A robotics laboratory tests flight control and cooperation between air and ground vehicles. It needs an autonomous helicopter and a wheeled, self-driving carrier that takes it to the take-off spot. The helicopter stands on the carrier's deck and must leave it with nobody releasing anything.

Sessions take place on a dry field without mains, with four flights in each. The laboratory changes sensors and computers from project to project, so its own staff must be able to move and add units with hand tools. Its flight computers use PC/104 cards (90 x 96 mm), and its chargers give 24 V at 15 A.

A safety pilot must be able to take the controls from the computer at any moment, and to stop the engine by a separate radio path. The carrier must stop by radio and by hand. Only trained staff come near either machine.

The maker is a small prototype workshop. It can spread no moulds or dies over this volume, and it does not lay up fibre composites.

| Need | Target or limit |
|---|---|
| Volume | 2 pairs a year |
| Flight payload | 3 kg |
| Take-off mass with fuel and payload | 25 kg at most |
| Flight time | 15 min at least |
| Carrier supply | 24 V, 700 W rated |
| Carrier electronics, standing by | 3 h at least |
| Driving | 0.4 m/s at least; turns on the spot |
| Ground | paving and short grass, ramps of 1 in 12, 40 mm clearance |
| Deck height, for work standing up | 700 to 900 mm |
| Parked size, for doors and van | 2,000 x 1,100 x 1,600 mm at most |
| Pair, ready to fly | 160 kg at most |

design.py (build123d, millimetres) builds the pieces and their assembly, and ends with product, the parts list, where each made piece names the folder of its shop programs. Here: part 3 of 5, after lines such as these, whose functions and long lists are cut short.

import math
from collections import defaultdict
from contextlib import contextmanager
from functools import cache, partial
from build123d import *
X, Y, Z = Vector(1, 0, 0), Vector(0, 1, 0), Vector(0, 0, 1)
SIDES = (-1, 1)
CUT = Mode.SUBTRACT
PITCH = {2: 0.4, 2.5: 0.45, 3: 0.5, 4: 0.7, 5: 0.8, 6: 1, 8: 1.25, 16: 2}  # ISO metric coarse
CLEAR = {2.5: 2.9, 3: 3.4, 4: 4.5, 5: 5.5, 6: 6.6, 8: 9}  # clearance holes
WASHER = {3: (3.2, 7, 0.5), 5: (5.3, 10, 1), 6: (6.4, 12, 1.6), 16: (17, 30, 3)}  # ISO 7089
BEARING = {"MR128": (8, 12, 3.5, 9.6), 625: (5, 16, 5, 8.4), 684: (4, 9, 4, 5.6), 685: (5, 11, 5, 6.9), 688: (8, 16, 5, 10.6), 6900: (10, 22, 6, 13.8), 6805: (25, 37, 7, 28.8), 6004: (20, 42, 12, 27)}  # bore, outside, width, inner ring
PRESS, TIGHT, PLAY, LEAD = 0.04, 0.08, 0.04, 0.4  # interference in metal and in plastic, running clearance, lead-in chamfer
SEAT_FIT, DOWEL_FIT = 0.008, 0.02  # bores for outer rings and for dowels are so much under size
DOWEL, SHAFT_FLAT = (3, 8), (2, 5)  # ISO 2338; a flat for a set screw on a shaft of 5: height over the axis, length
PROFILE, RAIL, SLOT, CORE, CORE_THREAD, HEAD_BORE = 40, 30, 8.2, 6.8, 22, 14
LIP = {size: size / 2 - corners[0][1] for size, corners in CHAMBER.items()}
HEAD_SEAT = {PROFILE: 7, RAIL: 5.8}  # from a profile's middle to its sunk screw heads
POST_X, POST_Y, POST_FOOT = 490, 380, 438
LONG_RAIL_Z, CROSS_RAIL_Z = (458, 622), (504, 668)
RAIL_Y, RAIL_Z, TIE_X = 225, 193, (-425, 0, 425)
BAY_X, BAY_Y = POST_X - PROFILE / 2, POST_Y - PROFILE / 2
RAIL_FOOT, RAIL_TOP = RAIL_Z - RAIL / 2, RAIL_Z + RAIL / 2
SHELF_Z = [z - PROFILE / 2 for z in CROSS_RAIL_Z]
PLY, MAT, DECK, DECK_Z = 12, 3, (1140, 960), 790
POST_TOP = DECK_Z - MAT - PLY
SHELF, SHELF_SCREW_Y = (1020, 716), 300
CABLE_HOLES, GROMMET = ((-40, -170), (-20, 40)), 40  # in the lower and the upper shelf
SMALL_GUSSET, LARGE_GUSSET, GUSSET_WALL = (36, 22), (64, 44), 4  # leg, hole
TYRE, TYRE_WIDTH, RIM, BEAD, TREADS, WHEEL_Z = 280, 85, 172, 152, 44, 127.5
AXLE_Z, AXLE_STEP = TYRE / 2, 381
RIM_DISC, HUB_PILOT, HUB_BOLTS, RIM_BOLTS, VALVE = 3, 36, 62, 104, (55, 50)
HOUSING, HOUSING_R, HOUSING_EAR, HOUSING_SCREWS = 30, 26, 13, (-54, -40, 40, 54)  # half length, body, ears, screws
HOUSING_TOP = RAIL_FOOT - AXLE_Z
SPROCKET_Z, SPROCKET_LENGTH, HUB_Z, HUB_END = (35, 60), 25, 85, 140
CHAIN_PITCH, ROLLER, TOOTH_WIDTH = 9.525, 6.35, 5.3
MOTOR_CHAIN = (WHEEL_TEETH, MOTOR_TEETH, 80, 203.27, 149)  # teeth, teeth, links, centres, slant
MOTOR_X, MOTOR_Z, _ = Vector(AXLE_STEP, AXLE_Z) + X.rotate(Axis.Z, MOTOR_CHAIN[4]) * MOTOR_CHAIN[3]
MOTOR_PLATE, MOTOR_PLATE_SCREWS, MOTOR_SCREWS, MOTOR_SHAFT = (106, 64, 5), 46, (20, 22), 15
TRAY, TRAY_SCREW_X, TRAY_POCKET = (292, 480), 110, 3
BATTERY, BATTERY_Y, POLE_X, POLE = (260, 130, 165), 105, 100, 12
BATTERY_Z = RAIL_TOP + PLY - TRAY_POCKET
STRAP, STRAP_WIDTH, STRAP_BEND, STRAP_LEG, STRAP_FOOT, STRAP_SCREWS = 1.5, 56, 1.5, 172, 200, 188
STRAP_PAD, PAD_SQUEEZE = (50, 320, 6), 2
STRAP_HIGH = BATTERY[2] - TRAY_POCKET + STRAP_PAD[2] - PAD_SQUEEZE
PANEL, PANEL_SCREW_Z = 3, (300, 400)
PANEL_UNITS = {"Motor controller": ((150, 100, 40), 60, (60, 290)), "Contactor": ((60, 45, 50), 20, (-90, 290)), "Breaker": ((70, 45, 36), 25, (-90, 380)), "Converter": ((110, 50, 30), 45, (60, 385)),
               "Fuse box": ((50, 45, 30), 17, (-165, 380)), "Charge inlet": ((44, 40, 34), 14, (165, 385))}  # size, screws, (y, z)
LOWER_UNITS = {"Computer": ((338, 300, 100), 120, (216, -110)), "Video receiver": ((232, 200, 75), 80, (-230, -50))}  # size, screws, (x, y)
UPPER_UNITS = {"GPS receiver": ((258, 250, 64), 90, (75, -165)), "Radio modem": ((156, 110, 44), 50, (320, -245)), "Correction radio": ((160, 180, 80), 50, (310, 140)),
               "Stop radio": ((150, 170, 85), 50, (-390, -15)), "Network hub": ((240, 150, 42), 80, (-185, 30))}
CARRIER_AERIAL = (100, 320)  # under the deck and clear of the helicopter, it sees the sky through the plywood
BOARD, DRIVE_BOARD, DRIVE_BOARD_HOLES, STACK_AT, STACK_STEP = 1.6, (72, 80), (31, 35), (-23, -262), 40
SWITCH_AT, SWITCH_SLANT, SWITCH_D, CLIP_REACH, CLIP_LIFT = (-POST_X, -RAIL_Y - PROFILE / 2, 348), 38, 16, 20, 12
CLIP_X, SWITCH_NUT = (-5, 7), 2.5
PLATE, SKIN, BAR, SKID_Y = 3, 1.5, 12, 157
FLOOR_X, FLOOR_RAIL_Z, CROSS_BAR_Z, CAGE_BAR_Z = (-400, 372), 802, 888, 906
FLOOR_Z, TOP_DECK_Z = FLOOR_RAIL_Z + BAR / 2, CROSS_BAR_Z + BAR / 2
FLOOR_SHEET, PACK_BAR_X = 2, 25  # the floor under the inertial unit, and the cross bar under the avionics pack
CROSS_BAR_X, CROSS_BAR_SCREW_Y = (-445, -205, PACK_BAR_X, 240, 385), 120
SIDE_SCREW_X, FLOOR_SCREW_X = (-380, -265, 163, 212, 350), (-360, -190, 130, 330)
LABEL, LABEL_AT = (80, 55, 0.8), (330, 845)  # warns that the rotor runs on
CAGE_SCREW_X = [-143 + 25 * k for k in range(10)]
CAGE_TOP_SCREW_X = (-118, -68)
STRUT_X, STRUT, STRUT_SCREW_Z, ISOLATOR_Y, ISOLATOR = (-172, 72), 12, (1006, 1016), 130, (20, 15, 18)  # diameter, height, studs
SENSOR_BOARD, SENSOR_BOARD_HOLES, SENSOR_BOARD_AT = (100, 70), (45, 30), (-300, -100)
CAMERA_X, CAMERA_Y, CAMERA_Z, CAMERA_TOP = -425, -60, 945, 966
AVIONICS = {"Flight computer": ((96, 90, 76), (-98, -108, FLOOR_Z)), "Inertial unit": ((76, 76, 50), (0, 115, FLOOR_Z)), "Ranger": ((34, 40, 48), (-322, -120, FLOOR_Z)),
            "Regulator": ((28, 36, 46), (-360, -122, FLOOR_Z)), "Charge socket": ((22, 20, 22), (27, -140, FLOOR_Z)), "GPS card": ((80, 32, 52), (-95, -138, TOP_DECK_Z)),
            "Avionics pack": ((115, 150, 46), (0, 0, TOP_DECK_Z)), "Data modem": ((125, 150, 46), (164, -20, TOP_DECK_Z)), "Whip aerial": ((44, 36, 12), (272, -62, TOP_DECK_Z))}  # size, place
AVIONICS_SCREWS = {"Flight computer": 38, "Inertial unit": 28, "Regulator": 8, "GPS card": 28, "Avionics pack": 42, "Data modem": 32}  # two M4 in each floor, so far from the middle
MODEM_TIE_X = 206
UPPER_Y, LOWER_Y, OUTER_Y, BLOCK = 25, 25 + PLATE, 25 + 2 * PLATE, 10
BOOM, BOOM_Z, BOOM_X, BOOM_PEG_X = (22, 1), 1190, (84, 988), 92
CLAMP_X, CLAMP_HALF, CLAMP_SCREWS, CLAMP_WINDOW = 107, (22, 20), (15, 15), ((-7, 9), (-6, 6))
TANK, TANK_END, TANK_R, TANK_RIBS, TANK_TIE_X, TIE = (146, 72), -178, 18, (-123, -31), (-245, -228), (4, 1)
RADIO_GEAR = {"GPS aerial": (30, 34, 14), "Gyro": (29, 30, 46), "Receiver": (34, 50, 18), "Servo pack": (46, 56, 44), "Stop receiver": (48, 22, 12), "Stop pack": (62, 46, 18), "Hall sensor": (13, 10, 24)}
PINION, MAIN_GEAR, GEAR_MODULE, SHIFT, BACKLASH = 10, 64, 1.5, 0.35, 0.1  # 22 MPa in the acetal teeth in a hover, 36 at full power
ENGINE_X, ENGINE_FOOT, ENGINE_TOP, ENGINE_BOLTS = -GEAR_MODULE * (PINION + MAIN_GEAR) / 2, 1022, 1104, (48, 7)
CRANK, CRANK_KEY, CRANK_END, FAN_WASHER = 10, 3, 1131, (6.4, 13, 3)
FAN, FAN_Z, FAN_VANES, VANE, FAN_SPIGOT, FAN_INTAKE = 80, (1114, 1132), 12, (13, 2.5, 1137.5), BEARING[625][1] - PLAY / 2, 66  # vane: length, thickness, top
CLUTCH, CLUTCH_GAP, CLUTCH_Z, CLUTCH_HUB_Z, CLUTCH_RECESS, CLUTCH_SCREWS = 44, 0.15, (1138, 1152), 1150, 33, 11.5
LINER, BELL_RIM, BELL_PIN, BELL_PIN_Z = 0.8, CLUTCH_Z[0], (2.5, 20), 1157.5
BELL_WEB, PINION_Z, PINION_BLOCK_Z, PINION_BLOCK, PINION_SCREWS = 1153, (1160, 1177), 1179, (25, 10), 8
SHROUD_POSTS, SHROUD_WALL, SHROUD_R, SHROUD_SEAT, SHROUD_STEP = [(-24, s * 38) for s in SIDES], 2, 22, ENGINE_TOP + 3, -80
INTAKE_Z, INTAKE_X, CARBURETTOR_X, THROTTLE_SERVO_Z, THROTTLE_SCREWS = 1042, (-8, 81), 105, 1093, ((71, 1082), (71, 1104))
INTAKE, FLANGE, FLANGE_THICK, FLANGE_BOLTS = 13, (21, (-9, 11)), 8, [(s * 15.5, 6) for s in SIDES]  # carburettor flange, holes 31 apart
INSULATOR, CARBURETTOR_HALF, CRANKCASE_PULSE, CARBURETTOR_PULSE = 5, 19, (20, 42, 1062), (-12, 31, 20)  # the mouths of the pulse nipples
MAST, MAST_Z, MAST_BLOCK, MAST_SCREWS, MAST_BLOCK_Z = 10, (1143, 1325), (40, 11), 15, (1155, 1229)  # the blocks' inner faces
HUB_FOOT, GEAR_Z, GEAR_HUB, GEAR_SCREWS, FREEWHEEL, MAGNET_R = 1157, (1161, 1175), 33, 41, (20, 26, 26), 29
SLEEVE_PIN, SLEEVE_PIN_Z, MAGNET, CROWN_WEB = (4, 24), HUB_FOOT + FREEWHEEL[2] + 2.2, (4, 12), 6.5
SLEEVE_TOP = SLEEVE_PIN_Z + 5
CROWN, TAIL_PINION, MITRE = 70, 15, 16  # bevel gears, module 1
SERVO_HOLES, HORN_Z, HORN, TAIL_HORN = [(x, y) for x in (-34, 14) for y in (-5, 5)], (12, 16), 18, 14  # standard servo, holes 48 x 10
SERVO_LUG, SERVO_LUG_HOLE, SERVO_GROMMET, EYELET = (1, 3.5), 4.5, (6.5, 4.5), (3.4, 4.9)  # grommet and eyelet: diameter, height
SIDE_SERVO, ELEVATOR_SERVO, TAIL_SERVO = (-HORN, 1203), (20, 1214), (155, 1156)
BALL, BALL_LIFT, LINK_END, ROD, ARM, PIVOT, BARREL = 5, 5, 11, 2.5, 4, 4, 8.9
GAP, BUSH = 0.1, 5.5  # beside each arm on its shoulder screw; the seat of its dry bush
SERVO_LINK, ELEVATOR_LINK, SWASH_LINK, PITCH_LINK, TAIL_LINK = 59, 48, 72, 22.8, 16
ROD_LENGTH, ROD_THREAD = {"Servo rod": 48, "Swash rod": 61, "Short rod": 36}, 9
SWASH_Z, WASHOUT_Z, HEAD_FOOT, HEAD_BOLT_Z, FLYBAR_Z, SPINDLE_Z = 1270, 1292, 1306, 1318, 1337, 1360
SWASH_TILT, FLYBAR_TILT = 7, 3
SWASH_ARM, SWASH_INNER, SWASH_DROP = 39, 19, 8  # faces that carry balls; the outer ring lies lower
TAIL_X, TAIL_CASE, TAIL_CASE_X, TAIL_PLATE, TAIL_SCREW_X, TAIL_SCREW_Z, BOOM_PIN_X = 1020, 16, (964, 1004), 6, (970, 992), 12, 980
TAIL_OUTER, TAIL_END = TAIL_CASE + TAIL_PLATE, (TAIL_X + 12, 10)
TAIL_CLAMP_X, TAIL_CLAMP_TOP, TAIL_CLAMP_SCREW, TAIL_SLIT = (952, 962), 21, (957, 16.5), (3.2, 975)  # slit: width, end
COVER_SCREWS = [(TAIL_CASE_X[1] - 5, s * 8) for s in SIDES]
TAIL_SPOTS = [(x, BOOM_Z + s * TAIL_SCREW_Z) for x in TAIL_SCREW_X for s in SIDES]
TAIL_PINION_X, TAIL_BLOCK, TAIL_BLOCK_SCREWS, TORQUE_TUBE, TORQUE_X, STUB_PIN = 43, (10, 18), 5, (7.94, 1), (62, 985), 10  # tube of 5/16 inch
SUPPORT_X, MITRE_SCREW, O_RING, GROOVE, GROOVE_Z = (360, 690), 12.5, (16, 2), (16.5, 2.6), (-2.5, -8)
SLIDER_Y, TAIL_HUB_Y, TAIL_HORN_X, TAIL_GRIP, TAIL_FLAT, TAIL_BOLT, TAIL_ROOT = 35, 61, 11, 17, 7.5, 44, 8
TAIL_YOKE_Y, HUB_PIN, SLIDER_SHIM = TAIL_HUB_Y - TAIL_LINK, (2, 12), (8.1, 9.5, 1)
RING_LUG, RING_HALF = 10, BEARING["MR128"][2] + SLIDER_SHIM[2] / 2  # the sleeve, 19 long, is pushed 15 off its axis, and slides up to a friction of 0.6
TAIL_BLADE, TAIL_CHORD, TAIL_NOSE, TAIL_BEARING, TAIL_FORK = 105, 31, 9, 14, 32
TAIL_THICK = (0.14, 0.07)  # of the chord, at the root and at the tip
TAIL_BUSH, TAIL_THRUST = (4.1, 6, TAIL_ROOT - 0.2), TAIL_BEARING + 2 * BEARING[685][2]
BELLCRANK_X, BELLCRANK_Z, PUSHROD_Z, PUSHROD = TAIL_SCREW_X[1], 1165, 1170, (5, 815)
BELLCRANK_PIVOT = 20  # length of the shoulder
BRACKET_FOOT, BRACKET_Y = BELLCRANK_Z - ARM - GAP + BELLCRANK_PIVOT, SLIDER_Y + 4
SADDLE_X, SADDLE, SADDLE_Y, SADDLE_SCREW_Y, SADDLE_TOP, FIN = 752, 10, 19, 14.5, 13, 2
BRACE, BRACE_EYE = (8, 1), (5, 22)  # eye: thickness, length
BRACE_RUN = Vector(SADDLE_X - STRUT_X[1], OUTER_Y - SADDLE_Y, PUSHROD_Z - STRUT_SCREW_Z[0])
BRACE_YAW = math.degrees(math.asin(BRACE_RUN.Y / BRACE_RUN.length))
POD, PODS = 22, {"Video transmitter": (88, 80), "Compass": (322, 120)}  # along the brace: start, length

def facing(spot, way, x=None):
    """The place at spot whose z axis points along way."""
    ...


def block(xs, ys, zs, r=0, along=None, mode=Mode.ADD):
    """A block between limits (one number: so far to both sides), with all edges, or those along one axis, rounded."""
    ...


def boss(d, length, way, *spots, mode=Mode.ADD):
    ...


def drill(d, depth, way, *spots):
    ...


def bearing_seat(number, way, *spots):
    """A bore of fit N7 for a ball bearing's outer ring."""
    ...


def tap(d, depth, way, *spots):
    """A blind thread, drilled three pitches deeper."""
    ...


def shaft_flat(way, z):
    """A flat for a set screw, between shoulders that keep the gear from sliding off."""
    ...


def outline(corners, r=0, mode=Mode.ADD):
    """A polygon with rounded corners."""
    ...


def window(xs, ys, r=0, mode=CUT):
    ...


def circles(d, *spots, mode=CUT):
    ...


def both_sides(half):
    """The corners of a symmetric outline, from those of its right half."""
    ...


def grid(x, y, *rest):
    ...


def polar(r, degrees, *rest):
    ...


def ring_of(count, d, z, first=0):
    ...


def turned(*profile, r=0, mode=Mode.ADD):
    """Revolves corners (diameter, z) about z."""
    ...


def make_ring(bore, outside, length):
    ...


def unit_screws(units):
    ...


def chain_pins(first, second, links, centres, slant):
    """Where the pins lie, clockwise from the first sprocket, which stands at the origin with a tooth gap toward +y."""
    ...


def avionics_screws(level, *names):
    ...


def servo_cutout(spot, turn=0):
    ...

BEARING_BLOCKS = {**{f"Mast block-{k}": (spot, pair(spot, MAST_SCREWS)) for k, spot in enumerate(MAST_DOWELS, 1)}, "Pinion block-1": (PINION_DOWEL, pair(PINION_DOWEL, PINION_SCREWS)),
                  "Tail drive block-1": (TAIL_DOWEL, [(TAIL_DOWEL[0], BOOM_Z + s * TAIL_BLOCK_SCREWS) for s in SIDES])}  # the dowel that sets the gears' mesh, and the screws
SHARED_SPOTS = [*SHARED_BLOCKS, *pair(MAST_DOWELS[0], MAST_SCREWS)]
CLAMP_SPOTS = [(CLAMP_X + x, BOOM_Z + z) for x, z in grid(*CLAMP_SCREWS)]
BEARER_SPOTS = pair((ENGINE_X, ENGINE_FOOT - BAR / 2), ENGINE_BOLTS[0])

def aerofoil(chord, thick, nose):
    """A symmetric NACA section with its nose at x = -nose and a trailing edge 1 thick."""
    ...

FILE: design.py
def make_gear_cover():  # shuts the mitre gears in between the tail plates, packed with grease
    front, (back, half), lip = TAIL_CASE_X[1], TAIL_END, COVER_SCREWS[0][0] - 4
    with BuildPart() as cover:
        with BuildSketch(Plane.XZ) as side:
            outline([(front, -TAIL_CASE), (back, -half), (back, half), (front + 1, TAIL_CASE + SKIN), (lip, TAIL_CASE + SKIN), (lip, TAIL_CASE), (front, TAIL_CASE)])
            fillet(side.vertices().group_by(Axis.X)[-1], 4)
            outline([(x, z) for z, x in both_sides([(TAIL_CASE - SKIN, front), (half - 1.3, back - SKIN)])], mode=CUT)
            fillet([v for v in side.vertices() if abs(v.X - back + SKIN) < 0.01], 4 - SKIN)
        extrude(amount=TAIL_CASE, both=True)
        drill(CLEAR[3], SKIN, Z, *[(*spot, TAIL_CASE) for spot in COVER_SCREWS])
    return cover.part


@cache
def make_tail_plate():
    with BuildPart() as plate:
        with BuildSketch():
            outline([(x, y) for y, x in both_sides([(TAIL_CASE, TAIL_CASE_X[0]), (TAIL_CASE, TAIL_CASE_X[1]), TAIL_END[::-1]])], 4)
            circles(CLEAR[3], *[(x, z - BOOM_Z) for x, z in TAIL_SPOTS])
            circles(9, (TAIL_X, 0))
        extrude(amount=TAIL_PLATE)
        bearing_seat(685, Z, (TAIL_X, 0, 0))
    return plate.part


def make_tail_shaft():
    with BuildPart() as shaft:
        boss(4.99, TAIL_OUTER + TAIL_HUB_Y + 7, Z, (0, 0, -TAIL_OUTER))
        chamfer(shaft.edges().filter_by(GeomType.CIRCLE), 0.3)
        shaft_flat(X, -MITRE_SCREW)
        drill(HUB_PIN[0], 6, Y, (0, -3, TAIL_HUB_Y))
    return shaft.part


def make_tail_collar():
    with BuildPart() as collar:
        turned((5, 0), (6.8, 0), (6.8, 0.5), (11, 0.5), (11, 6), (5, 6))
        drill(3, 6, X, (0, 0, 3.2))
    return collar.part


def make_tail_hub():
    end = TAIL_THRUST + 5
    half = [(13, 7), (6.8, 7), (6.8, TAIL_BEARING), (4.99, TAIL_BEARING), (4.99, end), (0, end)]
    with BuildPart() as hub:
        turned(*half, *[(d, -z) for d, z in reversed(half)])
        drill(5, 14, X, (-7, 0, 0))
        drill(HUB_PIN[0], 14, Y, (0, -7, 0))
        for s in SIDES:
            tap(3, 8.5, Z * -s, (0, 0, s * end))
    return hub.part


@cache
def make_tail_grip():
    end, bore = TAIL_BOLT + 6, BEARING[685][1] - SEAT_FIT
    with BuildPart() as grip:
        turned((8, 8), (TAIL_GRIP, 8), (TAIL_GRIP, end), (bore, end), (bore, TAIL_BEARING), (8, TAIL_BEARING))
        block(10, TAIL_ROOT / 2, (TAIL_FORK, end), mode=CUT)
        for s in SIDES:
            block(10, (s * TAIL_FLAT, s * 10), (TAIL_FORK, end), mode=CUT)
        drill(TAIL_BUSH[0], 20, Y, (0, -10, TAIL_BOLT))
        drill(2, 10, X, (0, 0, TAIL_HORN_X))
    return grip.part


@cache
def make_tail_blade():  # a thick root bears the pull, and a thin tip keeps it low
    with BuildPart() as whole:
        loft([Plane.XZ.offset(-y) * aerofoil(TAIL_CHORD, thick, TAIL_NOSE) for y, thick in zip((TAIL_NOSE, TAIL_BLADE), TAIL_THICK)])
        with BuildSketch():
            outline([(-TAIL_NOSE - 1, 0), (TAIL_NOSE, 0), (TAIL_NOSE, 11), (TAIL_CHORD - TAIL_NOSE + 0.5, 22), (TAIL_CHORD - TAIL_NOSE + 0.5, TAIL_BLADE), (-TAIL_NOSE - 1, TAIL_BLADE)], 5)
        extrude(amount=TAIL_ROOT, both=True, mode=Mode.INTERSECT)
        block(TAIL_NOSE - 0.3, (-TAIL_NOSE, 18), TAIL_ROOT / 2, 8, Axis.Z)
        Hole(TAIL_BUSH[1] / 2 + 0.1)
    return whole.part


def make_tail_bush():
    return make_ring(*TAIL_BUSH)


def make_slider_sleeve():
    end = TAIL_YOKE_Y - SLIDER_Y + 4
    with BuildPart() as sleeve:
        turned((5.05, -RING_HALF - 1), (SLIDER_SHIM[1], -RING_HALF - 1), (SLIDER_SHIM[1], -RING_HALF), (8, -RING_HALF), (8, end - 0.3), (7.4, end), (5.05, end))
    return sleeve.part


TAIL_BALL = TAIL_GRIP / 2 + BALL_LIFT


def make_tail_yoke():
    with BuildPart() as yoke:
        with BuildSketch() as shape:
            Circle(6)
            Rectangle(ARM, 2 * TAIL_BALL + 8.5)
            fillet([v for v in shape.vertices() if 1 < abs(v.Y) < 6], 2.2)
            circles(8 - PRESS, (0, 0))
        extrude(amount=4, both=True)
        drill(BUSH, ARM, X, *[(-ARM / 2, s * TAIL_BALL, 0) for s in SIDES])
    return yoke.part


def make_slider_ring():
    with BuildPart() as ring:
        with BuildSketch():
            Circle(8)
            outline([(x, y) for y, x in both_sides([polar(8, 37), (2.5, RING_LUG)])])
            circles(11, (0, 0))
        extrude(amount=RING_HALF, both=True)
        for s in SIDES:
            bearing_seat("MR128", Z * -s, (0, 0, s * RING_HALF))
        drill(2, RING_LUG, X, (0, 0, 0))
    return ring.part


SLIDER_ARM_Z = BOOM_Z - RING_LUG - BALL_LIFT - BELLCRANK_Z + ARM / 2


def make_bellcrank():  # the pushrod's arm passes under the tail case, and the slider's arm stands close to the shaft
    reach = TAIL_X - BELLCRANK_X
    with BuildPart() as crank:
        boss(9, BELLCRANK_PIVOT - 2 * GAP, Z, (0, 0, 0))
        block((0, 4.5), (-4.5, 0), (0, SLIDER_ARM_Z))
        with BuildSketch():
            SlotArc(Edge.make_line((0, 0), (0, -SLIDER_Y)), 9)
            circles(2, (0, -SLIDER_Y))
        extrude(amount=ARM, dir=Z)
        with BuildSketch(Plane.XY.offset(SLIDER_ARM_Z)) as arm:
            circles(9, (0, 0), (reach, 0), mode=Mode.ADD)
            window((0, reach), (-4.5, 1), mode=Mode.ADD)  # clears the spinning yoke
            fillet([v for v in arm.vertices() if abs(v.Y - 1) < 0.01], 3.2)
            circles(BALL + 0.1, (reach, 0))
        extrude(amount=ARM, dir=Z)
        Hole(BUSH / 2)
    return crank.part


def make_bellcrank_bracket():
    front, z = TAIL_SCREW_X[0] - 4, BOOM_Z + TAIL_SCREW_Z
    with BuildPart() as bracket:
        with BuildSketch(Plane.XZ.offset(-BRACKET_Y)):
            outline([(front, z - 4), (BELLCRANK_X - 4, BRACKET_FOOT), (BELLCRANK_X + 4, BRACKET_FOOT), (BELLCRANK_X + 4, z + 4), (front, z + 4)])
        extrude(amount=BRACKET_Y - TAIL_OUTER)
        drill(CLEAR[3], BRACKET_Y, Y, *[(x, 0, z) for x in TAIL_SCREW_X])
        tap(3, 5, Z, (BELLCRANK_X, SLIDER_Y, BRACKET_FOOT))
    return bracket.part


def make_pushrod():
    with BuildPart() as rod:
        boss(*PUSHROD, Z, (0, 0, 0))
        tap(ROD, 7, Z, (0, 0, 0))
        tap(ROD, 7, -Z, (0, 0, PUSHROD[1]))
    return rod.part


def make_tail_servo_plate():
    with BuildPart() as plate:
        with BuildSketch():
            outline([(116, 1142), (174, 1142), (174, 1178), (130, 1178), (130, 1211), (116, 1211)], 2)
            servo_cutout(TAIL_SERVO)
            circles(CLEAR[3], *CLAMP_SPOTS[2:])
        extrude(amount=PLATE)
    return plate.part


def make_throttle_plate():
    with BuildPart() as plate:
        with BuildSketch():
            window((65, 144), (THROTTLE_SERVO_Z - 16, THROTTLE_SERVO_Z + 16), 2, Mode.ADD)
            servo_cutout((CARBURETTOR_X, THROTTLE_SERVO_Z), 180)
            circles(CLEAR[3], *THROTTLE_SCREWS)
        extrude(amount=PLATE)
    return plate.part


def make_fin():
    with BuildPart() as fin:
        with BuildSketch():
            outline([(905, 1190), (938, 1136), (998, 1022), (1032, 1022), (981, 1190), (1018, 1258), (982, 1256)], 3)
            circles(CLEAR[3], *TAIL_SPOTS[:2])
        extrude(amount=FIN)
    return fin.part


def make_stabiliser():
    with BuildPart() as plate:
        with BuildSketch():
            outline([(x, y) for y, x in both_sides([(18, -34), (90, 4), (90, 37), (18, 22)])], 4)  # span
            circles(CLEAR[3], *[(0, s * SADDLE_SCREW_Y) for s in SIDES])
        extrude(amount=FIN)
    return plate.part


def make_upper_saddle():
    with BuildPart() as saddle:
        block(SADDLE_Y, (0.5, SADDLE_TOP), (0, SADDLE))
        Hole(BOOM[0] / 2)
        drill(CLEAR[3], SADDLE_TOP, Y, *[(s * SADDLE_SCREW_Y, 0, SADDLE / 2) for s in SIDES])
    return saddle.part


def make_lower_saddle():
    rod = PUSHROD_Z - BOOM_Z
    with BuildPart() as saddle:
        block(SADDLE_Y, (rod - 9, -0.5), (0, SADDLE))
        Hole(BOOM[0] / 2)
        block((-6, 2), (rod - 4, 0), (0, SADDLE), 3.5, Axis.Z, CUT)  # guides the pushrod
        for s in SIDES:
            tap(3, 8, -Y, (s * SADDLE_SCREW_Y, -0.5, SADDLE / 2))
            tap(3, 8, X * -s, (s * SADDLE_Y, rod, SADDLE / 2))
    return saddle.part


def make_brace():
    return make_ring(BRACE[0] - 2 * BRACE[1], BRACE[0], round(BRACE_RUN.length - 2 * BRACE_EYE[1] - 0.5))


@cache
def make_brace_end():
    thick, length = BRACE_EYE
    along = X.rotate(Axis.Y, BRACE_YAW)
    with BuildPart() as end:
        block((-4.5, 14), 4.5, thick / 2, 4, Axis.Z)
        boss(BRACE[0], length - 12, along, along * 12)
        boss(BRACE[0] - 2 * BRACE[1] - 0.2, 15, along, along * length)
        Hole(CLEAR[3] / 2)
    return end.part


def make_pod(length):
    with BuildPart() as pod:
        boss(POD, length, Z, (0, 0, 0))
        fillet(pod.edges().filter_by(GeomType.CIRCLE), 5)
    return pod.part


@cache
def make_pod_tie():
    apart = (POD + BRACE[0]) / 2
    lean = math.degrees(math.asin((POD - BRACE[0]) / 2 / apart))
    with BuildPart() as band:
        with BuildSketch():
            for out, mode in ((TIE[1], Mode.ADD), (0, CUT)):
                small, large = BRACE[0] / 2 + out, POD / 2 + out
                circles(2 * small, (0, 0), mode=mode)
                circles(2 * large, (0, apart), mode=mode)
                outline(both_sides([polar(small, -lean), (polar(large, -lean)[0], apart + polar(large, -lean)[1])]), mode=mode)
        extrude(amount=TIE[0])
    return band.part


# Where each copy goes, on which body, and in what order

placed, bodies = defaultdict(list), defaultdict(list)
order, joins, joints, loops, couples, drives, cables = [], [], [], [], [], [], []
benches = [order]


def point(at, *local):
    return (at * Pos(*local)).position


def axis_of(at):
    return Plane(at).z_dir


def copy(name, at, body):
    placed[name].append(at)
    bodies[body].append(f"{name}-{len(placed[name])}")
    return bodies[body][-1]


def step(copies, way, travel):
    benches[-1].append({"put": copies, "path": way} if isinstance(way, list) else {"put": copies, "from": way, "travel": travel})


def put(name, at, body, way=None, travel=60, **held):
    """Fits a copy from way (along its own z if none is given); held names its joins, such as press="Hub-1"."""
    new = copy(name, at, body)
    step([new], way or axis_of(at), travel)
    joins.extend([new, other, kind] for kind, other in held.items())
    return new


def screws(name, body, way, *spots, at=Location(), room=5):
    """Fits screws or nuts from way at spots, both given in the frame at."""
    places = [at * facing(spot, way) for spot in spots]  # metal threads without a lock nut are set in threadlocker
    step([copy(name, place, body) for place in places], axis_of(places[0]), float(name.partition("x")[2] or 20) + room)


def tie(name, at, body, *others):
    new = copy(name, at, body)
    benches[-1].append({"put": [new], "in_place": "tied"})
    joins.extend([new, other, "tie"] for other in others)


def bearing(number, at, housing, outer_body, inner_body, way=None, travel=40):
    """Presses a ball bearing into its housing, and gives its inner ring."""
    outer, inner = copy(f"Outer ring {number}", at, outer_body), copy(f"Inner ring {number}", at, inner_body)
    step([outer, inner], way or axis_of(at), travel)
    joins.append([outer, housing, "press"])
    return inner


def pressed(shaft, *rings):
    joins.extend([ring, shaft, "press"] for ring in rings)  # a bearing's inner ring is only a push fit on its shaft


@contextmanager
def aside(name, way, travel=None):
    """What is fitted within is built on the bench, and then goes in as one."""
    benches.append([])
    yield
    steps = benches.pop()
    benches[-1].append({"group": name, "steps": steps})
    step([f"@{name}"], way, travel)


def joint(body, on, at, kind="hinge", name=None, **words):
    joints.append({"name": name or body, "type": kind, "on": on, "moves": body, "at": at.position, "axis": axis_of(at), **words})


def thread(d, spot, way, length, male=False):
    return {"male": male, "d": d, "pitch": PITCH[d], "from": spot, "to": Vector(spot) + way * length}


def shanked(d, length, plain):
    return [thread(d, (0, 0, -plain), -Z, length - plain, True)]


def floor_threads(x):
    return [thread(4, (s * x, 0, 0), Z, 10) for s in SIDES]

def slot_nuts(size, way, along, *spots):
    """Slides hammer nuts along the slot to these spots of a profile's face."""
    for spot in spots:
        at = facing(Vector(spot) - way * LIP[size], way, along)
        step([copy("Hammer nut", at, "carrier")], along, 2 * POST_X)


GUSSETS = [("Large gusset", LARGE_GUSSET[1], RAIL, Vector(x, y, RAIL_TOP), Z) for x, y in grid(BAY_X, RAIL_Y)]
GUSSETS += [("Small gusset", SMALL_GUSSET[1], PROFILE, Vector(x, y, z) + up * PROFILE / 2, up) for x, y in grid(BAY_X, POST_Y) for z, up in zip(LONG_RAIL_Z, (Z, -Z))]


def inward(spot):
    return X * -math.copysign(1, spot.X)


def upright_nuts(x, y):
    for _, hole, _, corner, up in GUSSETS:
        if corner.Y == y and corner.X * x > 0:
            slot_nuts(PROFILE, inward(corner), Z, corner + up * hole)


def rail_nuts(y, side, *more):
    """The nuts in one slot of a rail along x, slid in from its right end."""
    found = [(size, corner + inward(corner) * hole) for _, hole, size, corner, up in GUSSETS if corner.Y == y and up == side]
    size, first = found[0]
    slot_nuts(size, side, X, *[(x, y, first.Z) for x in sorted([*more, *(spot.X for _, spot in found)])])


def fit_gussets(kind):
    for name, hole, size, corner, up in GUSSETS:
        if name == kind:
            at = facing(corner, inward(corner).cross(up), inward(corner))
            put(name, at, "carrier", inward(corner) + up, 30)
            screws("Button screw M6x16", "carrier", X, (GUSSET_WALL, hole, 0), at=at, room=30)
            screws("Button screw M6x12" if size == RAIL else "Button screw M6x16", "carrier", Y, (hole, GUSSET_WALL, 0), at=at, room=30)


def fit_chassis():
    for s in SIDES:
        y = s * RAIL_Y
        with aside(f"chassis side {s}", Y * s, 80):
            put("Chassis rail", facing((0, y, RAIL_Z), X, Y * s), "carrier")
            rail_nuts(y, Z, -TRAY_SCREW_X, TRAY_SCREW_X, MOTOR_X - MOTOR_PLATE_SCREWS, MOTOR_X + MOTOR_PLATE_SCREWS)
            slot_nuts(RAIL, -Z, X, *[(k * AXLE_STEP + x, y, RAIL_FOOT) for k in (-1, 0, 1) for x in HOUSING_SCREWS])
            for e in SIDES:
                put("Leg", facing((e * POST_X, y, 0), Z, X * e), "carrier", X * e)
                screws("Cap screw M8x45", "carrier", X * e, (e * (POST_X + HEAD_SEAT[PROFILE]), y, RAIL_Z))
                upright_nuts(e, y)
        for x in TIE_X:
            if s < 0:
                put("Chassis tie", facing((x, 0, RAIL_Z), Y), "carrier")
            screws("Cap screw M8x40", "carrier", Y * s, (x, y + s * HEAD_SEAT[RAIL], RAIL_Z))
        if s < 0:
            slot_nuts(RAIL, Z, Y, *[(0, e * STRAP_SCREWS, RAIL_TOP) for e in SIDES])
    fit_gussets("Large gusset")


def fit_supply():
    top = RAIL_TOP + PLY
    at = facing((BAY_X, 0, 0), -X, -Y)
    with aside("power panel", Z, 300):
        put("Power panel", at, "carrier")
        for name, (_, apart, (y, z)) in PANEL_UNITS.items():
            put(name, at * Pos(y, z, PANEL), "carrier")
            screws("Button screw M4x10", "carrier", -Z, *[(y + s * apart, z, 0) for s in SIDES], at=at)
    screws("Button screw M6x12", "carrier", -X, *[(BAY_X - PANEL, s * RAIL_Y, z) for s in SIDES for z in PANEL_SCREW_Z])
    put("Battery tray", Pos(0, 0, RAIL_TOP), "carrier")
    screws("Button screw M6x20", "carrier", Z, *grid(TRAY_SCREW_X, RAIL_Y, top))
    for s in SIDES:
        battery, lid = put("Battery", Pos(0, s * BATTERY_Y, BATTERY_Z), "carrier"), Pos(0, s * BATTERY_Y, BATTERY_Z + BATTERY[2])
        put("Pole cover", lid * facing((-POLE_X, 0, 0), Z, Y * -s), "carrier", press=battery)
        if s < 0:
            put("Pole cover", lid * Pos(POLE_X, 0), "carrier", press=battery)
        else:
            put("Battery fuse", lid * Pos(POLE_X, 0), "carrier", clamp=battery)
    with aside("battery strap", Z, 200):
        strap = put("Battery strap", Pos(0, 0, top), "carrier")
        put("Strap pad", Pos(0, 0, top + STRAP_HIGH - STRAP_PAD[2]), "carrier", -Z, 200, glue=strap)
    screws("Button screw M6x20", "carrier", Z, *[(0, s * STRAP_SCREWS, top + STRAP) for s in SIDES])


def fit_axle(body, at, riders):
    """One stub axle in its housing; gives the two sprockets or spacers on it."""
    out, inner = axis_of(at), HOUSING - BEARING[6004][2]
    with aside(f"{body} axle", -Z, 120):
        housing = put("Axle housing", at, "carrier")
        first = bearing(6004, at * Pos(0, 0, -HOUSING), housing, "carrier", body, -out)
        put("Bearing spacer", at * Pos(0, 0, -inner), body)
        second = bearing(6004, at * Pos(0, 0, inner), housing, "carrier", body)
        pressed(put("Axle", at, body, -out, 220), first, second)
        put("Axle ring", at * Pos(0, 0, HOUSING), body, travel=150)
        put("Key", at, body, Z)
        on_axle = [put(name, at * Pos(0, 0, z), body, travel=150) for name, z in zip(riders, SPROCKET_Z)]
        put("Wheel hub", at, body, travel=100)
        put("Washer M16", at * Pos(0, 0, HUB_END), body)
        put("Lock nut M16", at * Pos(0, 0, HUB_END + WASHER[16][2]), body)
    screws("Cap screw M6x20", "carrier", -Y, *[(x, HOUSING_TOP - HOUSING_EAR, 0) for x in HOUSING_SCREWS], at=at)
    joint(body, "carrier", facing(point(at, 0, 0, 0), Y))
    return on_axle


def fit_drive(side, s):
    y, motor = s * RAIL_Y, f"{side} motor"
    front, middle, rear = wheels = [f"{side} {which} wheel" for which in ("front", "middle", "rear")]
    axles = [facing((k * AXLE_STEP, y, AXLE_Z), Y * s, X * -s) for k in (-1, 0, 1)]
    riders = [("Front spacer", "Axle sprocket"), ("Axle sprocket", "Axle sprocket"), ("Axle sprocket", "Wheel sprocket")]
    on_front, on_middle, on_rear = map(fit_axle, wheels, axles, riders)
    gap = min((pin - Vector(polar(*MOTOR_CHAIN[3:])) for pin in chain_pins(*MOTOR_CHAIN)), key=lambda v: v.length)  # a roller on the motor's sprocket
    shaft = facing((MOTOR_X, y, MOTOR_Z), Y * s, Vector(gap.X, 0, gap.Y).cross(Y * s))
    put("Motor plate", Pos(MOTOR_X, y, RAIL_TOP), "carrier")
    screws("Button screw M6x12", "carrier", Z, *[(MOTOR_X + e * MOTOR_PLATE_SCREWS, y, RAIL_TOP + MOTOR_PLATE[2]) for e in SIDES])
    with aside(motor, Z, 250):
        unit = [copy("Gearmotor", Pos(MOTOR_X, y, MOTOR_Z), "carrier"), copy("Gearmotor output", shaft, motor)]
        step(unit, Z, 60)
        at = shaft * Pos(0, 0, SPROCKET_Z[1] + TOOTH_WIDTH) * Rot(0, 180, 0)
        small = put("Motor sprocket", at, motor, Y * s)
        screws("Set screw M6x6", motor, X, (MOTOR_SHAFT / 2 + 6, 0, 17), at=at)
    screws("Cap screw M6x16", "carrier", -Z, *grid(*MOTOR_SCREWS, 0), at=Pos(MOTOR_X, y, RAIL_TOP))
    joint(motor, "carrier", facing(shaft.position, Y))
    drives.append({"joint": rear, "by": unit, "rated": 58, "peak": 115, "speed": 182, "brake": True})  # at 279 W; turning on the spot takes 49 N m a side, and 54 on grass
    for name, x, row, follows, drive, between in (("Axle chain", 0, 0, middle, rear, [on_middle[0], on_rear[0]]), ("Axle chain", -AXLE_STEP, 1, front, middle, [on_front[1], on_middle[1]]),
                                                  ("Motor chain", AXLE_STEP, 1, motor, rear, [small, on_rear[1]])):
        chain = copy(name, facing((x, y + s * (SPROCKET_Z[row] + TOOTH_WIDTH / 2), AXLE_Z), -Y), "carrier")
        order.append({"put": [chain], "in_place": "wound"})
        couples.append({"follows": follows, "drive": drive, "between": between, "belt": chain})
    for body, axle, turn in zip(wheels, axles, (0, 180, 90)):
        at = axle * Pos(0, 0, WHEEL_Z) * Rot(0, 0, turn)
        step([copy(name, at, body) for name in ("Rim", "Tyre", "Valve")], Y * s, 120)
        screws("Bolt M8x16", body, Z, *ring_of(4, HUB_BOLTS, RIM_DISC / 2, 45), at=at)


def fit_shelf(level, z, units):
    with aside(f"{level} shelf", Z, 200):
        shelf = put(f"{level} shelf", Pos(0, 0, z - PLY), "carrier")
        put("Grommet", Pos(*CABLE_HOLES[level == "Upper"], z), "carrier", snap=shelf)
        for e in SIDES:
            put(f"{level} cross rail", facing((e * POST_X, 0, z + PROFILE / 2), -Y), "carrier", Z)
            slot_nuts(PROFILE, -Z, Y, *[(e * POST_X, s * SHELF_SCREW_Y, z) for s in SIDES])
        screws("Washer M6", "carrier", -Z, *grid(POST_X, SHELF_SCREW_Y, z - PLY))
        screws("Button screw M6x25", "carrier", -Z, *grid(POST_X, SHELF_SCREW_Y, z - PLY - WASHER[6][2]))
        for name, (_, _, spot) in units.items():
            put(name, Pos(*spot, z), "carrier", travel=120)
        screws("Button screw M4x20", "carrier", -Z, *[(*spot, z - PLY) for spot in unit_screws(units)])
        if level == "Lower":
            at = Pos(*STACK_AT, z)
            for pillar, foot in (("Stack pillar", 0), ("Tall standoff", STACK_STEP + BOARD)):
                screws(pillar, "carrier", Z, *grid(*DRIVE_BOARD_HOLES, foot), at=at)
                put("Drive board", at * Pos(0, 0, foot + STACK_STEP), "carrier")
            screws("Cap screw M3x20", "carrier", -Z, *grid(*DRIVE_BOARD_HOLES, -PLY), at=at)
            screws("Button screw M3x6", "carrier", Z, *grid(*DRIVE_BOARD_HOLES, 2 * (STACK_STEP + BOARD)), at=at)


def fit_upper_frame():
    fit_shelf("Lower", SHELF_Z[0], LOWER_UNITS)
    screws("Cap screw M8x45", "carrier", Z, *grid(POST_X, RAIL_Y, CROSS_RAIL_Z[0] + HEAD_SEAT[PROFILE]))
    for s in SIDES:
        y = s * POST_Y
        with aside(f"frame side {s}", Y * s, 120):
            put("Left post" if s < 0 else "Right post", facing((-POST_X, y, 0), Z, X * -s), "carrier")
            for z, side in zip(LONG_RAIL_Z, (Z, -Z)):
                put("Long rail", facing((0, y, z), X), "carrier")
                rail_nuts(y, side)
            put("Right post" if s < 0 else "Left post", facing((POST_X, y, 0), Z, X * -s), "carrier", X)
            for e in SIDES:
                screws("Cap screw M8x45", "carrier", X * e, *[(e * (POST_X + HEAD_SEAT[PROFILE]), y, z) for z in LONG_RAIL_Z[:1]])
                upright_nuts(e, y)
                screws("Cap screw M8x45", "carrier", X * e, *[(e * (POST_X + HEAD_SEAT[PROFILE]), y, z) for z in LONG_RAIL_Z[1:]])
        if s < 0:
            fit_shelf("Upper", SHELF_Z[1], UPPER_UNITS)
        screws("Cap screw M8x45", "carrier", Y * s, *[(e * POST_X, y + s * HEAD_SEAT[PROFILE], z) for e in SIDES for z in CROSS_RAIL_Z])
    fit_gussets("Small gusset")
    with aside("deck", Z, 60):
        deck = put("Deck", Pos(0, 0, POST_TOP), "carrier")
        put("GPS aerial", Pos(*CARRIER_AERIAL, POST_TOP - RADIO_GEAR["GPS aerial"][2]), "carrier", -Z, glue=deck)
    step([copy("Deck screw", Pos(*spot), "carrier") for spot in grid(POST_X, POST_Y, POST_TOP + PLY)], Z, 40)
    put("Deck mat", Pos(0, 0, DECK_Z - MAT), "carrier", glue=deck)


def fit_carrier():
    fit_chassis()
    slot_nuts(PROFILE, -X, Z, *[(BAY_X, s * RAIL_Y, z) for s in SIDES for z in PANEL_SCREW_Z])
    slot_nuts(PROFILE, -Y, Z, SWITCH_AT)
    at = facing(SWITCH_AT, -Y) * Rot(0, 0, SWITCH_SLANT)
    with aside("stop switch", -Y, 60):
        put("Switch clip", at, "carrier")
        put("Stop switch", at * facing((0, CLIP_REACH, CLIP_LIFT), -X), "carrier")
        put("Switch nut", at * facing((CLIP_X[1], CLIP_REACH, CLIP_LIFT), X), "carrier")
    screws("Button screw M6x16", "carrier", Z, (0, 0, GUSSET_WALL), at=at)
    fit_supply()
    fit_drive("near", -1)
    fit_drive("far", 1)
    fit_upper_frame()


FRAME, ROTOR = "airframe", "main rotor"
UNFOLDED = {"near fold": -90, "far fold": 90}


def side_plate(name, y, s, travel=80):
    """Fits a plate drawn in (x, z) with its inner face at y on side s."""
    return put(name, facing((0, s * y + PLATE * (s > 0), 0), -Y), FRAME, Y * s, travel)


def side_screws(name, y, s, *spots):
    screws(name, FRAME, Y * s, *[(x, s * y, z) for x, z in spots])


def ball(body, at, lift=BALL_LIFT):
    """Screws in a link ball; gives its body, its middle and its copy."""
    return body, at * Pos(0, 0, lift), put("Link ball" if lift == BALL_LIFT else "Tall link ball", at, body, travel=12)


def bush(body, at, housing, way=None):
    """Presses a dry bush into an arm or a cheek."""
    put("Pivot bush", at, body, way, 8, press=housing)


def fasten_block(s, name):
    """Locates a bearing block on an upper frame with its dowel, and puts in the screws that no lower frame shares."""
    (x, z), spots = BEARING_BLOCKS[name]
    put("Dowel", facing((x, s * (LOWER_Y - DOWEL[1]), z), Y * s), FRAME, travel=15, press=name)
    if spots[0] not in SHARED_SPOTS:
        side_screws("Button screw M3x10", LOWER_Y, s, *spots)


def lever_angle(pivot, spot, anchor, length):
    """How far the lever at pivot turns about its z until its spot lies a link's length from anchor."""
    def miss(angle):
        return (point(pivot * Rot(0, 0, angle), *spot) - anchor).length - length

    angle = 0
    for _ in range(8):
        angle -= 0.01 * miss(angle) / (miss(angle + 0.01) - miss(angle))
    return angle


def swing(pivot, *link):
    return pivot * Rot(0, 0, lever_angle(pivot, *link))


def link_end(body, at, toward):
    along = (toward - at.position).normalized()
    eye = axis_of(at) - along * axis_of(at).dot(along)
    return put("Link end", facing(at.position, eye.normalized(), along), body, -along, 12)


def ball_link(body, rod, first, second, way):
    """A rod with a link end snapped on each of two balls."""
    a, b = first[1].position, second[1].position
    middle = facing((a + b) / 2, (b - a).normalized(), (b - a).cross(Vector(1, 2, 0)).normalized())
    with aside(body, way, 15):
        if rod == "Pushrod":
            put(rod, middle * Pos(0, 0, -PUSHROD[1] / 2), body)
            for s in SIDES:
                screws("Stud M2.5x12", body, Z * s, (0, 0, s * (PUSHROD[1] / 2 + 6)), at=middle)
        else:
            put(rod, middle * Pos(0, 0, -ROD_LENGTH[rod] / 2 if rod in ROD_LENGTH else float(rod.partition("x")[2]) / 2), body)
        ends = link_end(body, first[1], b), link_end(body, second[1], a)
    joint(body, first[0], first[1], "ball")
    loops.append({"type": "ball", "between": [body, second[0]], "at": b})


def hinged_rod(body, on, arm, at, toward, stud):
    """A link that swings in a bush of the arm, on a shoulder screw whose shoulder ends at at."""
    bush(on, at * Pos(0, 0, GAP), arm)
    along = (toward - point(at, 0, 0, -BARREL)).normalized()
    at = facing(at.position, axis_of(at), along)
    with aside(body, along, 15):
        put("Link barrel", at, body)
        screws(f"Stud M2.5x{stud}", body, X, (stud - 3, 0, -BARREL), at=at)
        link_end(body, facing(toward, along.cross(axis_of(at)), along), point(at, 0, 0, -BARREL))
    put("Pivot screw", at, body, travel=15)
    joint(body, on, at)


def fit_servo(body, at, horn_at, horn, travel, way=None):
    """Fits a servo and its horn; gives the horn's ball, or hinges a link to it that runs to way."""
    unit = [copy("Servo", at, FRAME), copy("Servo output", at, body)]
    step(unit + [copy(name, at * Pos(*spot), FRAME) for spot in SERVO_HOLES for name in ("Servo grommet", "Servo eyelet")], axis_of(at), 45)
    screws("Cap screw M2.5x8", FRAME, Z, *[(*spot, EYELET[1]) for spot in SERVO_HOLES], at=at)
    # The three swash servos' ranges are not independent: the controller keeps the swashplate's tilt within 7 degrees
    joint(body, FRAME, at, range=travel, **({"after": UNFOLDED} if body in SWASH_SERVOS else {}))
    drives.append({"joint": body, "by": unit, "rated": 1.2, "peak": 1.5, "speed": 350})
    with aside(f"{body} horn", axis_of(at), 15):
        arm = put(horn, horn_at, body, press=unit[1])  # a push fit on the spline
        if way:
            tip = hinged_rod("elevator link", body, arm, horn_at * Pos(HORN, 0, HORN_Z[1] + GAP) * Rot(180, 0, 0), way, 45)
        else:
            tip = ball(body, horn_at * Pos(TAIL_HORN if horn == "Tail horn" else HORN, 0, HORN_Z[1]))
    screws("Button screw M3x6", body, Z, (0, 0, HORN_Z[1]), at=at)
    return tip


def fit_deck(name, z, thick, xs, y):
    with aside(name, Z, 200):
        deck = put(name, Pos(0, 0, z), FRAME)
        for unit, (_, spot) in AVIONICS.items():
            if spot[2] == z and unit in AVIONICS_SCREWS:
                put(unit, Pos(*spot[:2], z + thick), FRAME)
                screws("Button screw M4x10", FRAME, -Z, *[(*hole, z) for hole in avionics_screws(z, unit)])
            elif spot[2] == z:
                put(unit, Pos(*spot[:2], z + thick), FRAME, glue=deck)  # 50 g at most, on foam tape
        if name == "Top deck":
            tie("Modem tie", Pos(MODEM_TIE_X, AVIONICS["Data modem"][1][1], z + thick), FRAME, "Data modem-1", deck)
            fit_nose_sensors(z + thick)
    screws("Button screw M3x8", FRAME, Z, *[(x, s * y, z + thick) for x in xs for s in SIDES])


def fit_avionics():
    side_plate("Skid side", SKID_Y, 1)
    for s in SIDES:
        put("Floor rail", Pos(0, s * (SKID_Y - BAR / 2), FLOOR_RAIL_Z), FRAME)
    fit_deck("Skid floor", FLOOR_Z, FLOOR_SHEET, FLOOR_SCREW_X, SKID_Y - BAR / 2)
    for x in CROSS_BAR_X:
        put("Cross bar", Pos(x, 0, CROSS_BAR_Z), FRAME)
    side_plate("Skid side", SKID_Y, -1)
    for s in SIDES:
        side_screws("Button screw M4x12", SKID_Y + PLATE, s, *[(x, FLOOR_RAIL_Z) for x in SIDE_SCREW_X], *[(x, CROSS_BAR_Z) for x in CROSS_BAR_X if x != PACK_BAR_X])
        side_plate("Cage plate", SKID_Y + PLATE, s)
        side_screws("Brass screw M4x16", SKID_Y + 2 * PLATE, s, *[(x, FLOOR_RAIL_Z) for x in CAGE_SCREW_X])
        side_screws("Button screw M4x12", SKID_Y + 2 * PLATE, s, (PACK_BAR_X, CROSS_BAR_Z))
        side_screws("Button screw M3x6", SKID_Y + 2 * PLATE, s, *[(x, CROSS_BAR_Z) for x in CAGE_TOP_SCREW_X])
        put("Rotor label", facing((LABEL_AT[0], s * (SKID_Y + PLATE), LABEL_AT[1]), Y * s), FRAME, glue="Skid side-1" if s > 0 else "Skid side-2")
    fit_deck("Top deck", TOP_DECK_Z, SKIN, CROSS_BAR_X, CROSS_BAR_SCREW_Y)
    for x in STRUT_X:
        with aside(f"cage bar {x}", Z, 100):
            put("Cage bar", Pos(x, 0, CAGE_BAR_Z), FRAME)
            screws("Isolator", FRAME, Z, *[(x, s * ISOLATOR_Y, CAGE_BAR_Z + BAR / 2) for s in SIDES])
            screws("Nut M6", FRAME, -Z, *[(x, s * ISOLATOR_Y, CAGE_BAR_Z - BAR / 2) for s in SIDES])  # jam nuts
        for s in SIDES:
            side_screws("Button screw M4x12", SKID_Y + 2 * PLATE, s, (x, CAGE_BAR_Z))


def fit_nose_sensors(z):
    at = Pos(*SENSOR_BOARD_AT, z)
    screws("Short standoff", FRAME, Z, *grid(*SENSOR_BOARD_HOLES, 0), at=at)
    screws("Lock nut M3", FRAME, -Z, *grid(*SENSOR_BOARD_HOLES, -SKIN), at=at)
    put("Sensor board", at * Pos(0, 0, 6), FRAME)
    screws("Button screw M3x6", FRAME, Z, *grid(*SENSOR_BOARD_HOLES, 6 + BOARD), at=at)
    at = Pos(CAMERA_X, CAMERA_Y, 0)
    mount = put("Camera mount", at, FRAME)
    screws("Cap screw M3x10", FRAME, Z, *[(0, s * 30, z + PLATE) for s in SIDES], at=at)
    screws("Lock nut M3", FRAME, -Z, *[(0, s * 30, z - SKIN) for s in SIDES], at=at)
    put("Camera", at * Pos(0, 0, CAMERA_Z), FRAME, -X)
    for s in SIDES:
        screws("Cap screw M3x10", FRAME, Y * s, (0, s * 21, CAMERA_Z), at=at)
    put("GPS aerial", at * Pos(-10, 0, CAMERA_TOP), FRAME, glue=mount)  # on foam tape


SWASH = Pos(0, 0, SWASH_Z) * Rot(0, SWASH_TILT, 0)
SWASH_SERVOS = {f"{side} servo": (facing((SIDE_SERVO[0], s * LOWER_Y, SIDE_SERVO[1]), Y * s), HORN_Z[1] + BALL_LIFT, Y * s, SERVO_LINK) for side, s in (("near", -1), ("far", 1))}
SWASH_SERVOS["elevator servo"] = (facing((ELEVATOR_SERVO[0], UPPER_Y, ELEVATOR_SERVO[1]), -Y), UPPER_Y, X, ELEVATOR_LINK)


def swash_ball(way, swash=SWASH):
    return swash * facing(way * SWASH_ARM - Z * SWASH_DROP, way)


def horn_angle(servo, swash=SWASH):
    pivot, high, way, link = SWASH_SERVOS[servo]
    return lever_angle(pivot, (HORN, 0, high), point(swash_ball(way, swash), 0, 0, BALL_LIFT), link)


def sticks(collective=0, pitch=0, roll=0, yaw=0, throttle=-30, rotor=0):
    """The joints' values for these commands, with the blades unfolded and the flybar level. The rotor turns clockwise from above."""
    # Collective -2 to 8 gives -3 to 12 degrees of pitch; at 1,600 rpm the rotor lifts 20.7 kg at about 7 for 1.9 kW, and 25 kg at 8 for 2.4 kW
    swash = Pos(0, 0, SWASH_Z - collective) * Rot(roll, pitch, 0)  # the pitch arms trail, so the swashplate sinks for lift
    servos = {name: round(horn_angle(name, swash) - horn_angle(name), 2) for name in SWASH_SERVOS}
    return {**UNFOLDED, **servos, "tail servo": yaw, "throttle servo": throttle, "flybar teeter": -FLYBAR_TILT, ROTOR: -rotor}


def fit_mast():
    low, high = MAST_BLOCK_Z
    width = BEARING[6900][2]
    with aside("mast", -Y, 120):
        at = Rot(0, 0, 180 / MAIN_GEAR)
        hub = put("Gear hub", at, ROTOR)
        put("Freewheel", Pos(0, 0, HUB_FOOT), ROTOR, press=hub)  # locked as under power; it lets the mast run on when the engine stops
        put("Freewheel sleeve", Pos(), ROTOR, -Z)
        mast = put("Mast", Pos(), ROTOR)
        put("Sleeve pin", facing((0, -SLEEVE_PIN[1] / 2, SLEEVE_PIN_Z), Y), ROTOR, press=mast)
        put("Main gear", at, ROTOR, travel=180)
        for spot in ring_of(2, 2 * MAGNET_R, GEAR_Z[1] - MAGNET[1], 90):
            put("Magnet", at * Pos(*spot), ROTOR)
        put("Crown wheel", at * facing((0, 0, BOOM_Z), -Z), ROTOR, Z, 180)
        screws("Washer M3", ROTOR, Z, *ring_of(4, GEAR_SCREWS, GEAR_Z[1] + CROWN_WEB, 45), at=at)
        screws("Cap screw M3x25", ROTOR, Z, *ring_of(4, GEAR_SCREWS, GEAR_Z[1] + CROWN_WEB + WASHER[3][2], 45), at=at)
        put("Mast spacer", Pos(0, 0, SLEEVE_TOP), ROTOR, travel=150)
        for z, s in ((low, -1), (high, 1)):
            with aside(f"mast block {s}", Z * s, 130):
                housing = put("Mast block", facing((0, 0, z + s * MAST_BLOCK[1] / 2), Z * -s), FRAME)
                pressed(mast, bearing(6900, facing((0, 0, z + s * width), Z * -s), housing, FRAME, ROTOR))
    joint(ROTOR, FRAME, Pos(0, 0, low), after=UNFOLDED)


def fit_engine():
    at, crank, bell = Pos(ENGINE_X, 0, 0), "engine", "clutch bell"
    with aside("engine", [X * -12, Y * -200]):
        unit = [copy("Engine", at, FRAME), copy("Crankshaft", at, crank)]
        step(unit, Z, 10)
        for (x, z), s in zip(BEARER_SPOTS, SIDES):
            put("Engine bearer", Pos(x, 0, z), FRAME, X * s)
        screws("Cap screw M5x20", FRAME, -Z, *grid(*ENGINE_BOLTS, ENGINE_FOOT - BAR), at=at)
        put("Manifold", Pos(0, 0, INTAKE_Z), FRAME, X, 100)
        screws("Cap screw M4x16", FRAME, X, *[(INTAKE_X[0] + FLANGE_THICK, y, INTAKE_Z + z) for y, z in FLANGE_BOLTS])
        put("Insulator", facing((INTAKE_X[1], 0, INTAKE_Z), X), FRAME)
        spindle = facing((CARBURETTOR_X, 0, INTAKE_Z), Y)
        step([copy("Carburettor", Pos(spindle.position), FRAME), copy("Air filter", Pos(spindle.position), FRAME), copy("Throttle lever", spindle, "throttle")], X, 60)
        screws("Cap screw M5x50", FRAME, X, *[(CARBURETTOR_X + CARBURETTOR_HALF, y, INTAKE_Z + z) for y, z in FLANGE_BOLTS])
        put("Baffle", Pos(0, 0, SHROUD_SEAT - SKIN), FRAME)
        put("Fan", at, crank)
        put("Fan washer", at * Pos(0, 0, FAN_Z[1]), crank)
        screws("Button screw M6x12", crank, Z, (ENGINE_X, 0, FAN_Z[1] + FAN_WASHER[2]), room=20)
        put("Shroud", Pos(), FRAME)
        screws("Button screw M4x12", FRAME, Z, *[(*spot, SHROUD_SEAT + 3) for spot in SHROUD_POSTS], room=40)
        clutch = put("Clutch", at, crank)
        pilot = bearing(625, at * Pos(0, 0, CLUTCH_HUB_Z - BEARING[625][2]), clutch, crank, bell)
        screws("Button screw M4x20", crank, Z, *ring_of(2, 2 * CLUTCH_SCREWS, CLUTCH_HUB_Z), at=at)
        with aside("pinion", Z, 60):
            drum = put("Clutch bell", at, bell)
            liner = put("Clutch liner", at * Pos(0, 0, BELL_RIM), bell, -Z, glue=drum)
            pinion = put("Pinion", at, bell, press=drum)
            put("Bell pin", at * facing((0, -BELL_PIN[1] / 2, BELL_PIN_Z), Y), bell, press=pinion)
        with aside("pinion block", Z, 40):
            housing = put("Pinion block", facing((ENGINE_X, 0, PINION_BLOCK_Z + PINION_BLOCK[1] / 2), -Z), FRAME)
            pressed(pinion, pilot, bearing(688, at * Pos(0, 0, PINION_BLOCK_Z), housing, FRAME, bell, -Z))
    joint(crank, FRAME, at * Pos(0, 0, ENGINE_TOP))
    joint(bell, FRAME, at * Pos(0, 0, PINION_BLOCK_Z))
    joint("throttle", FRAME, spindle)
    couples.append({"follows": bell, "drive": ROTOR, "ratio": -MAIN_GEAR / PINION, "between": [pinion, "Main gear-1"]})
    couples.append({"follows": crank, "drive": bell, "ratio": 1, "between": [clutch, liner], "friction": True})  # a centrifugal clutch, free at idle
    drives.append({"joint": ROTOR, "by": unit, "rated": 20, "peak": 24, "speed": 9600})


def on_boom(x, way=X):
    return facing((x, 0, BOOM_Z), way, Y)


def on_tail_shaft(y, way=Y):
    return facing((TAIL_X, y, BOOM_Z), way)


def fit_bevel(name, at, body, back, way, travel=20):
    gear = put(name, at, body, way, travel)
    screws("Set screw M3x4", body, X, (SHAFT_FLAT[0] + 4, 0, back - 3.5), at=at, room=25)
    return gear


def fit_tail_drive():
    shaft = "tail drive"
    with aside("tail", X, 150):
        tube = put("Torque tube", Pos(0, 0, BOOM_Z), shaft)
        stubs, rings = [], []
        for x in SUPPORT_X:
            with aside(f"support {x}", X, 700):
                holder = put("Bearing holder", on_boom(x), FRAME)
                joins.append([bearing(688, on_boom(x), holder, FRAME, shaft), tube, "glue"])
                rings += [put("O-ring", on_boom(x + z), FRAME, -X, 20) for z in GROOVE_Z]
        for x, s in zip(TORQUE_X, SIDES):
            stubs.append(put("Drive stub", facing((x, 0, BOOM_Z), X * s, Y * s), shaft, glue=tube))
            put("Stub pin", facing((x - s * STUB_PIN, -4, BOOM_Z), Y), shaft, press=stubs[-1])
        boom = put("Boom", Pos(0, 0, BOOM_Z), FRAME, -X, 1000)
        pressed(boom, *rings)
        for s in SIDES:
            put("Boom clamp", facing((CLAMP_X, 0, BOOM_Z), Y * s), FRAME)
        for name, at, x, s, stub in zip(("Tail drive block", "Tail case"), (facing((TAIL_PINION_X + TAIL_BLOCK[0] / 2, 0, BOOM_Z), -X, Z), Pos(0, 0, BOOM_Z)), (TAIL_PINION_X, TAIL_CASE_X[1]), SIDES, stubs):
            with aside(name, X * s, 70):
                pressed(stub, bearing(685, on_boom(x - s * BEARING[685][2], X * s), put(name, at, FRAME), FRAME, shaft))
        screws("Button screw M3x6", FRAME, Z, (BOOM_PIN_X, 0, BOOM_Z + TAIL_CASE))
        side_screws("Cap screw M3x25", TAIL_CASE, 1, (TAIL_CLAMP_SCREW[0], BOOM_Z + TAIL_CLAMP_SCREW[1]))
        joins.append(["Tail case-1", boom, "clamp"])
        pinion = fit_bevel("Tail pinion", facing((0, 0, BOOM_Z), X, Z), shaft, TAIL_PINION_X, -X)
        driver = fit_bevel("Mitre gear", facing((TAIL_X, 0, BOOM_Z), -X, Z), shaft, TAIL_CASE, X)
    joint(shaft, FRAME, on_boom(TAIL_PINION_X))
    couples.append({"follows": shaft, "drive": ROTOR, "ratio": CROWN / TAIL_PINION, "between": [pinion, "Crown wheel-1"]})
    return boom, driver


def fit_thrust(name, at, grip, rotor, high, d, length):
    """The shim and thrust bearing, together so high, and the screw that hold a grip against its blade's pull."""
    put(f"{name} shim", at, grip)
    step([copy(f"{name} cage", at * Pos(0, 0, 0.5), grip), copy(f"{name} race", at * Pos(0, 0, high - 1.5), rotor)], axis_of(at), 60)
    put(f"Washer M{d}", at * Pos(0, 0, high), rotor)
    screws(f"Cap screw M{d}x{length}", rotor, Z, (0, 0, high + WASHER[d][2]), at=at, room=40)
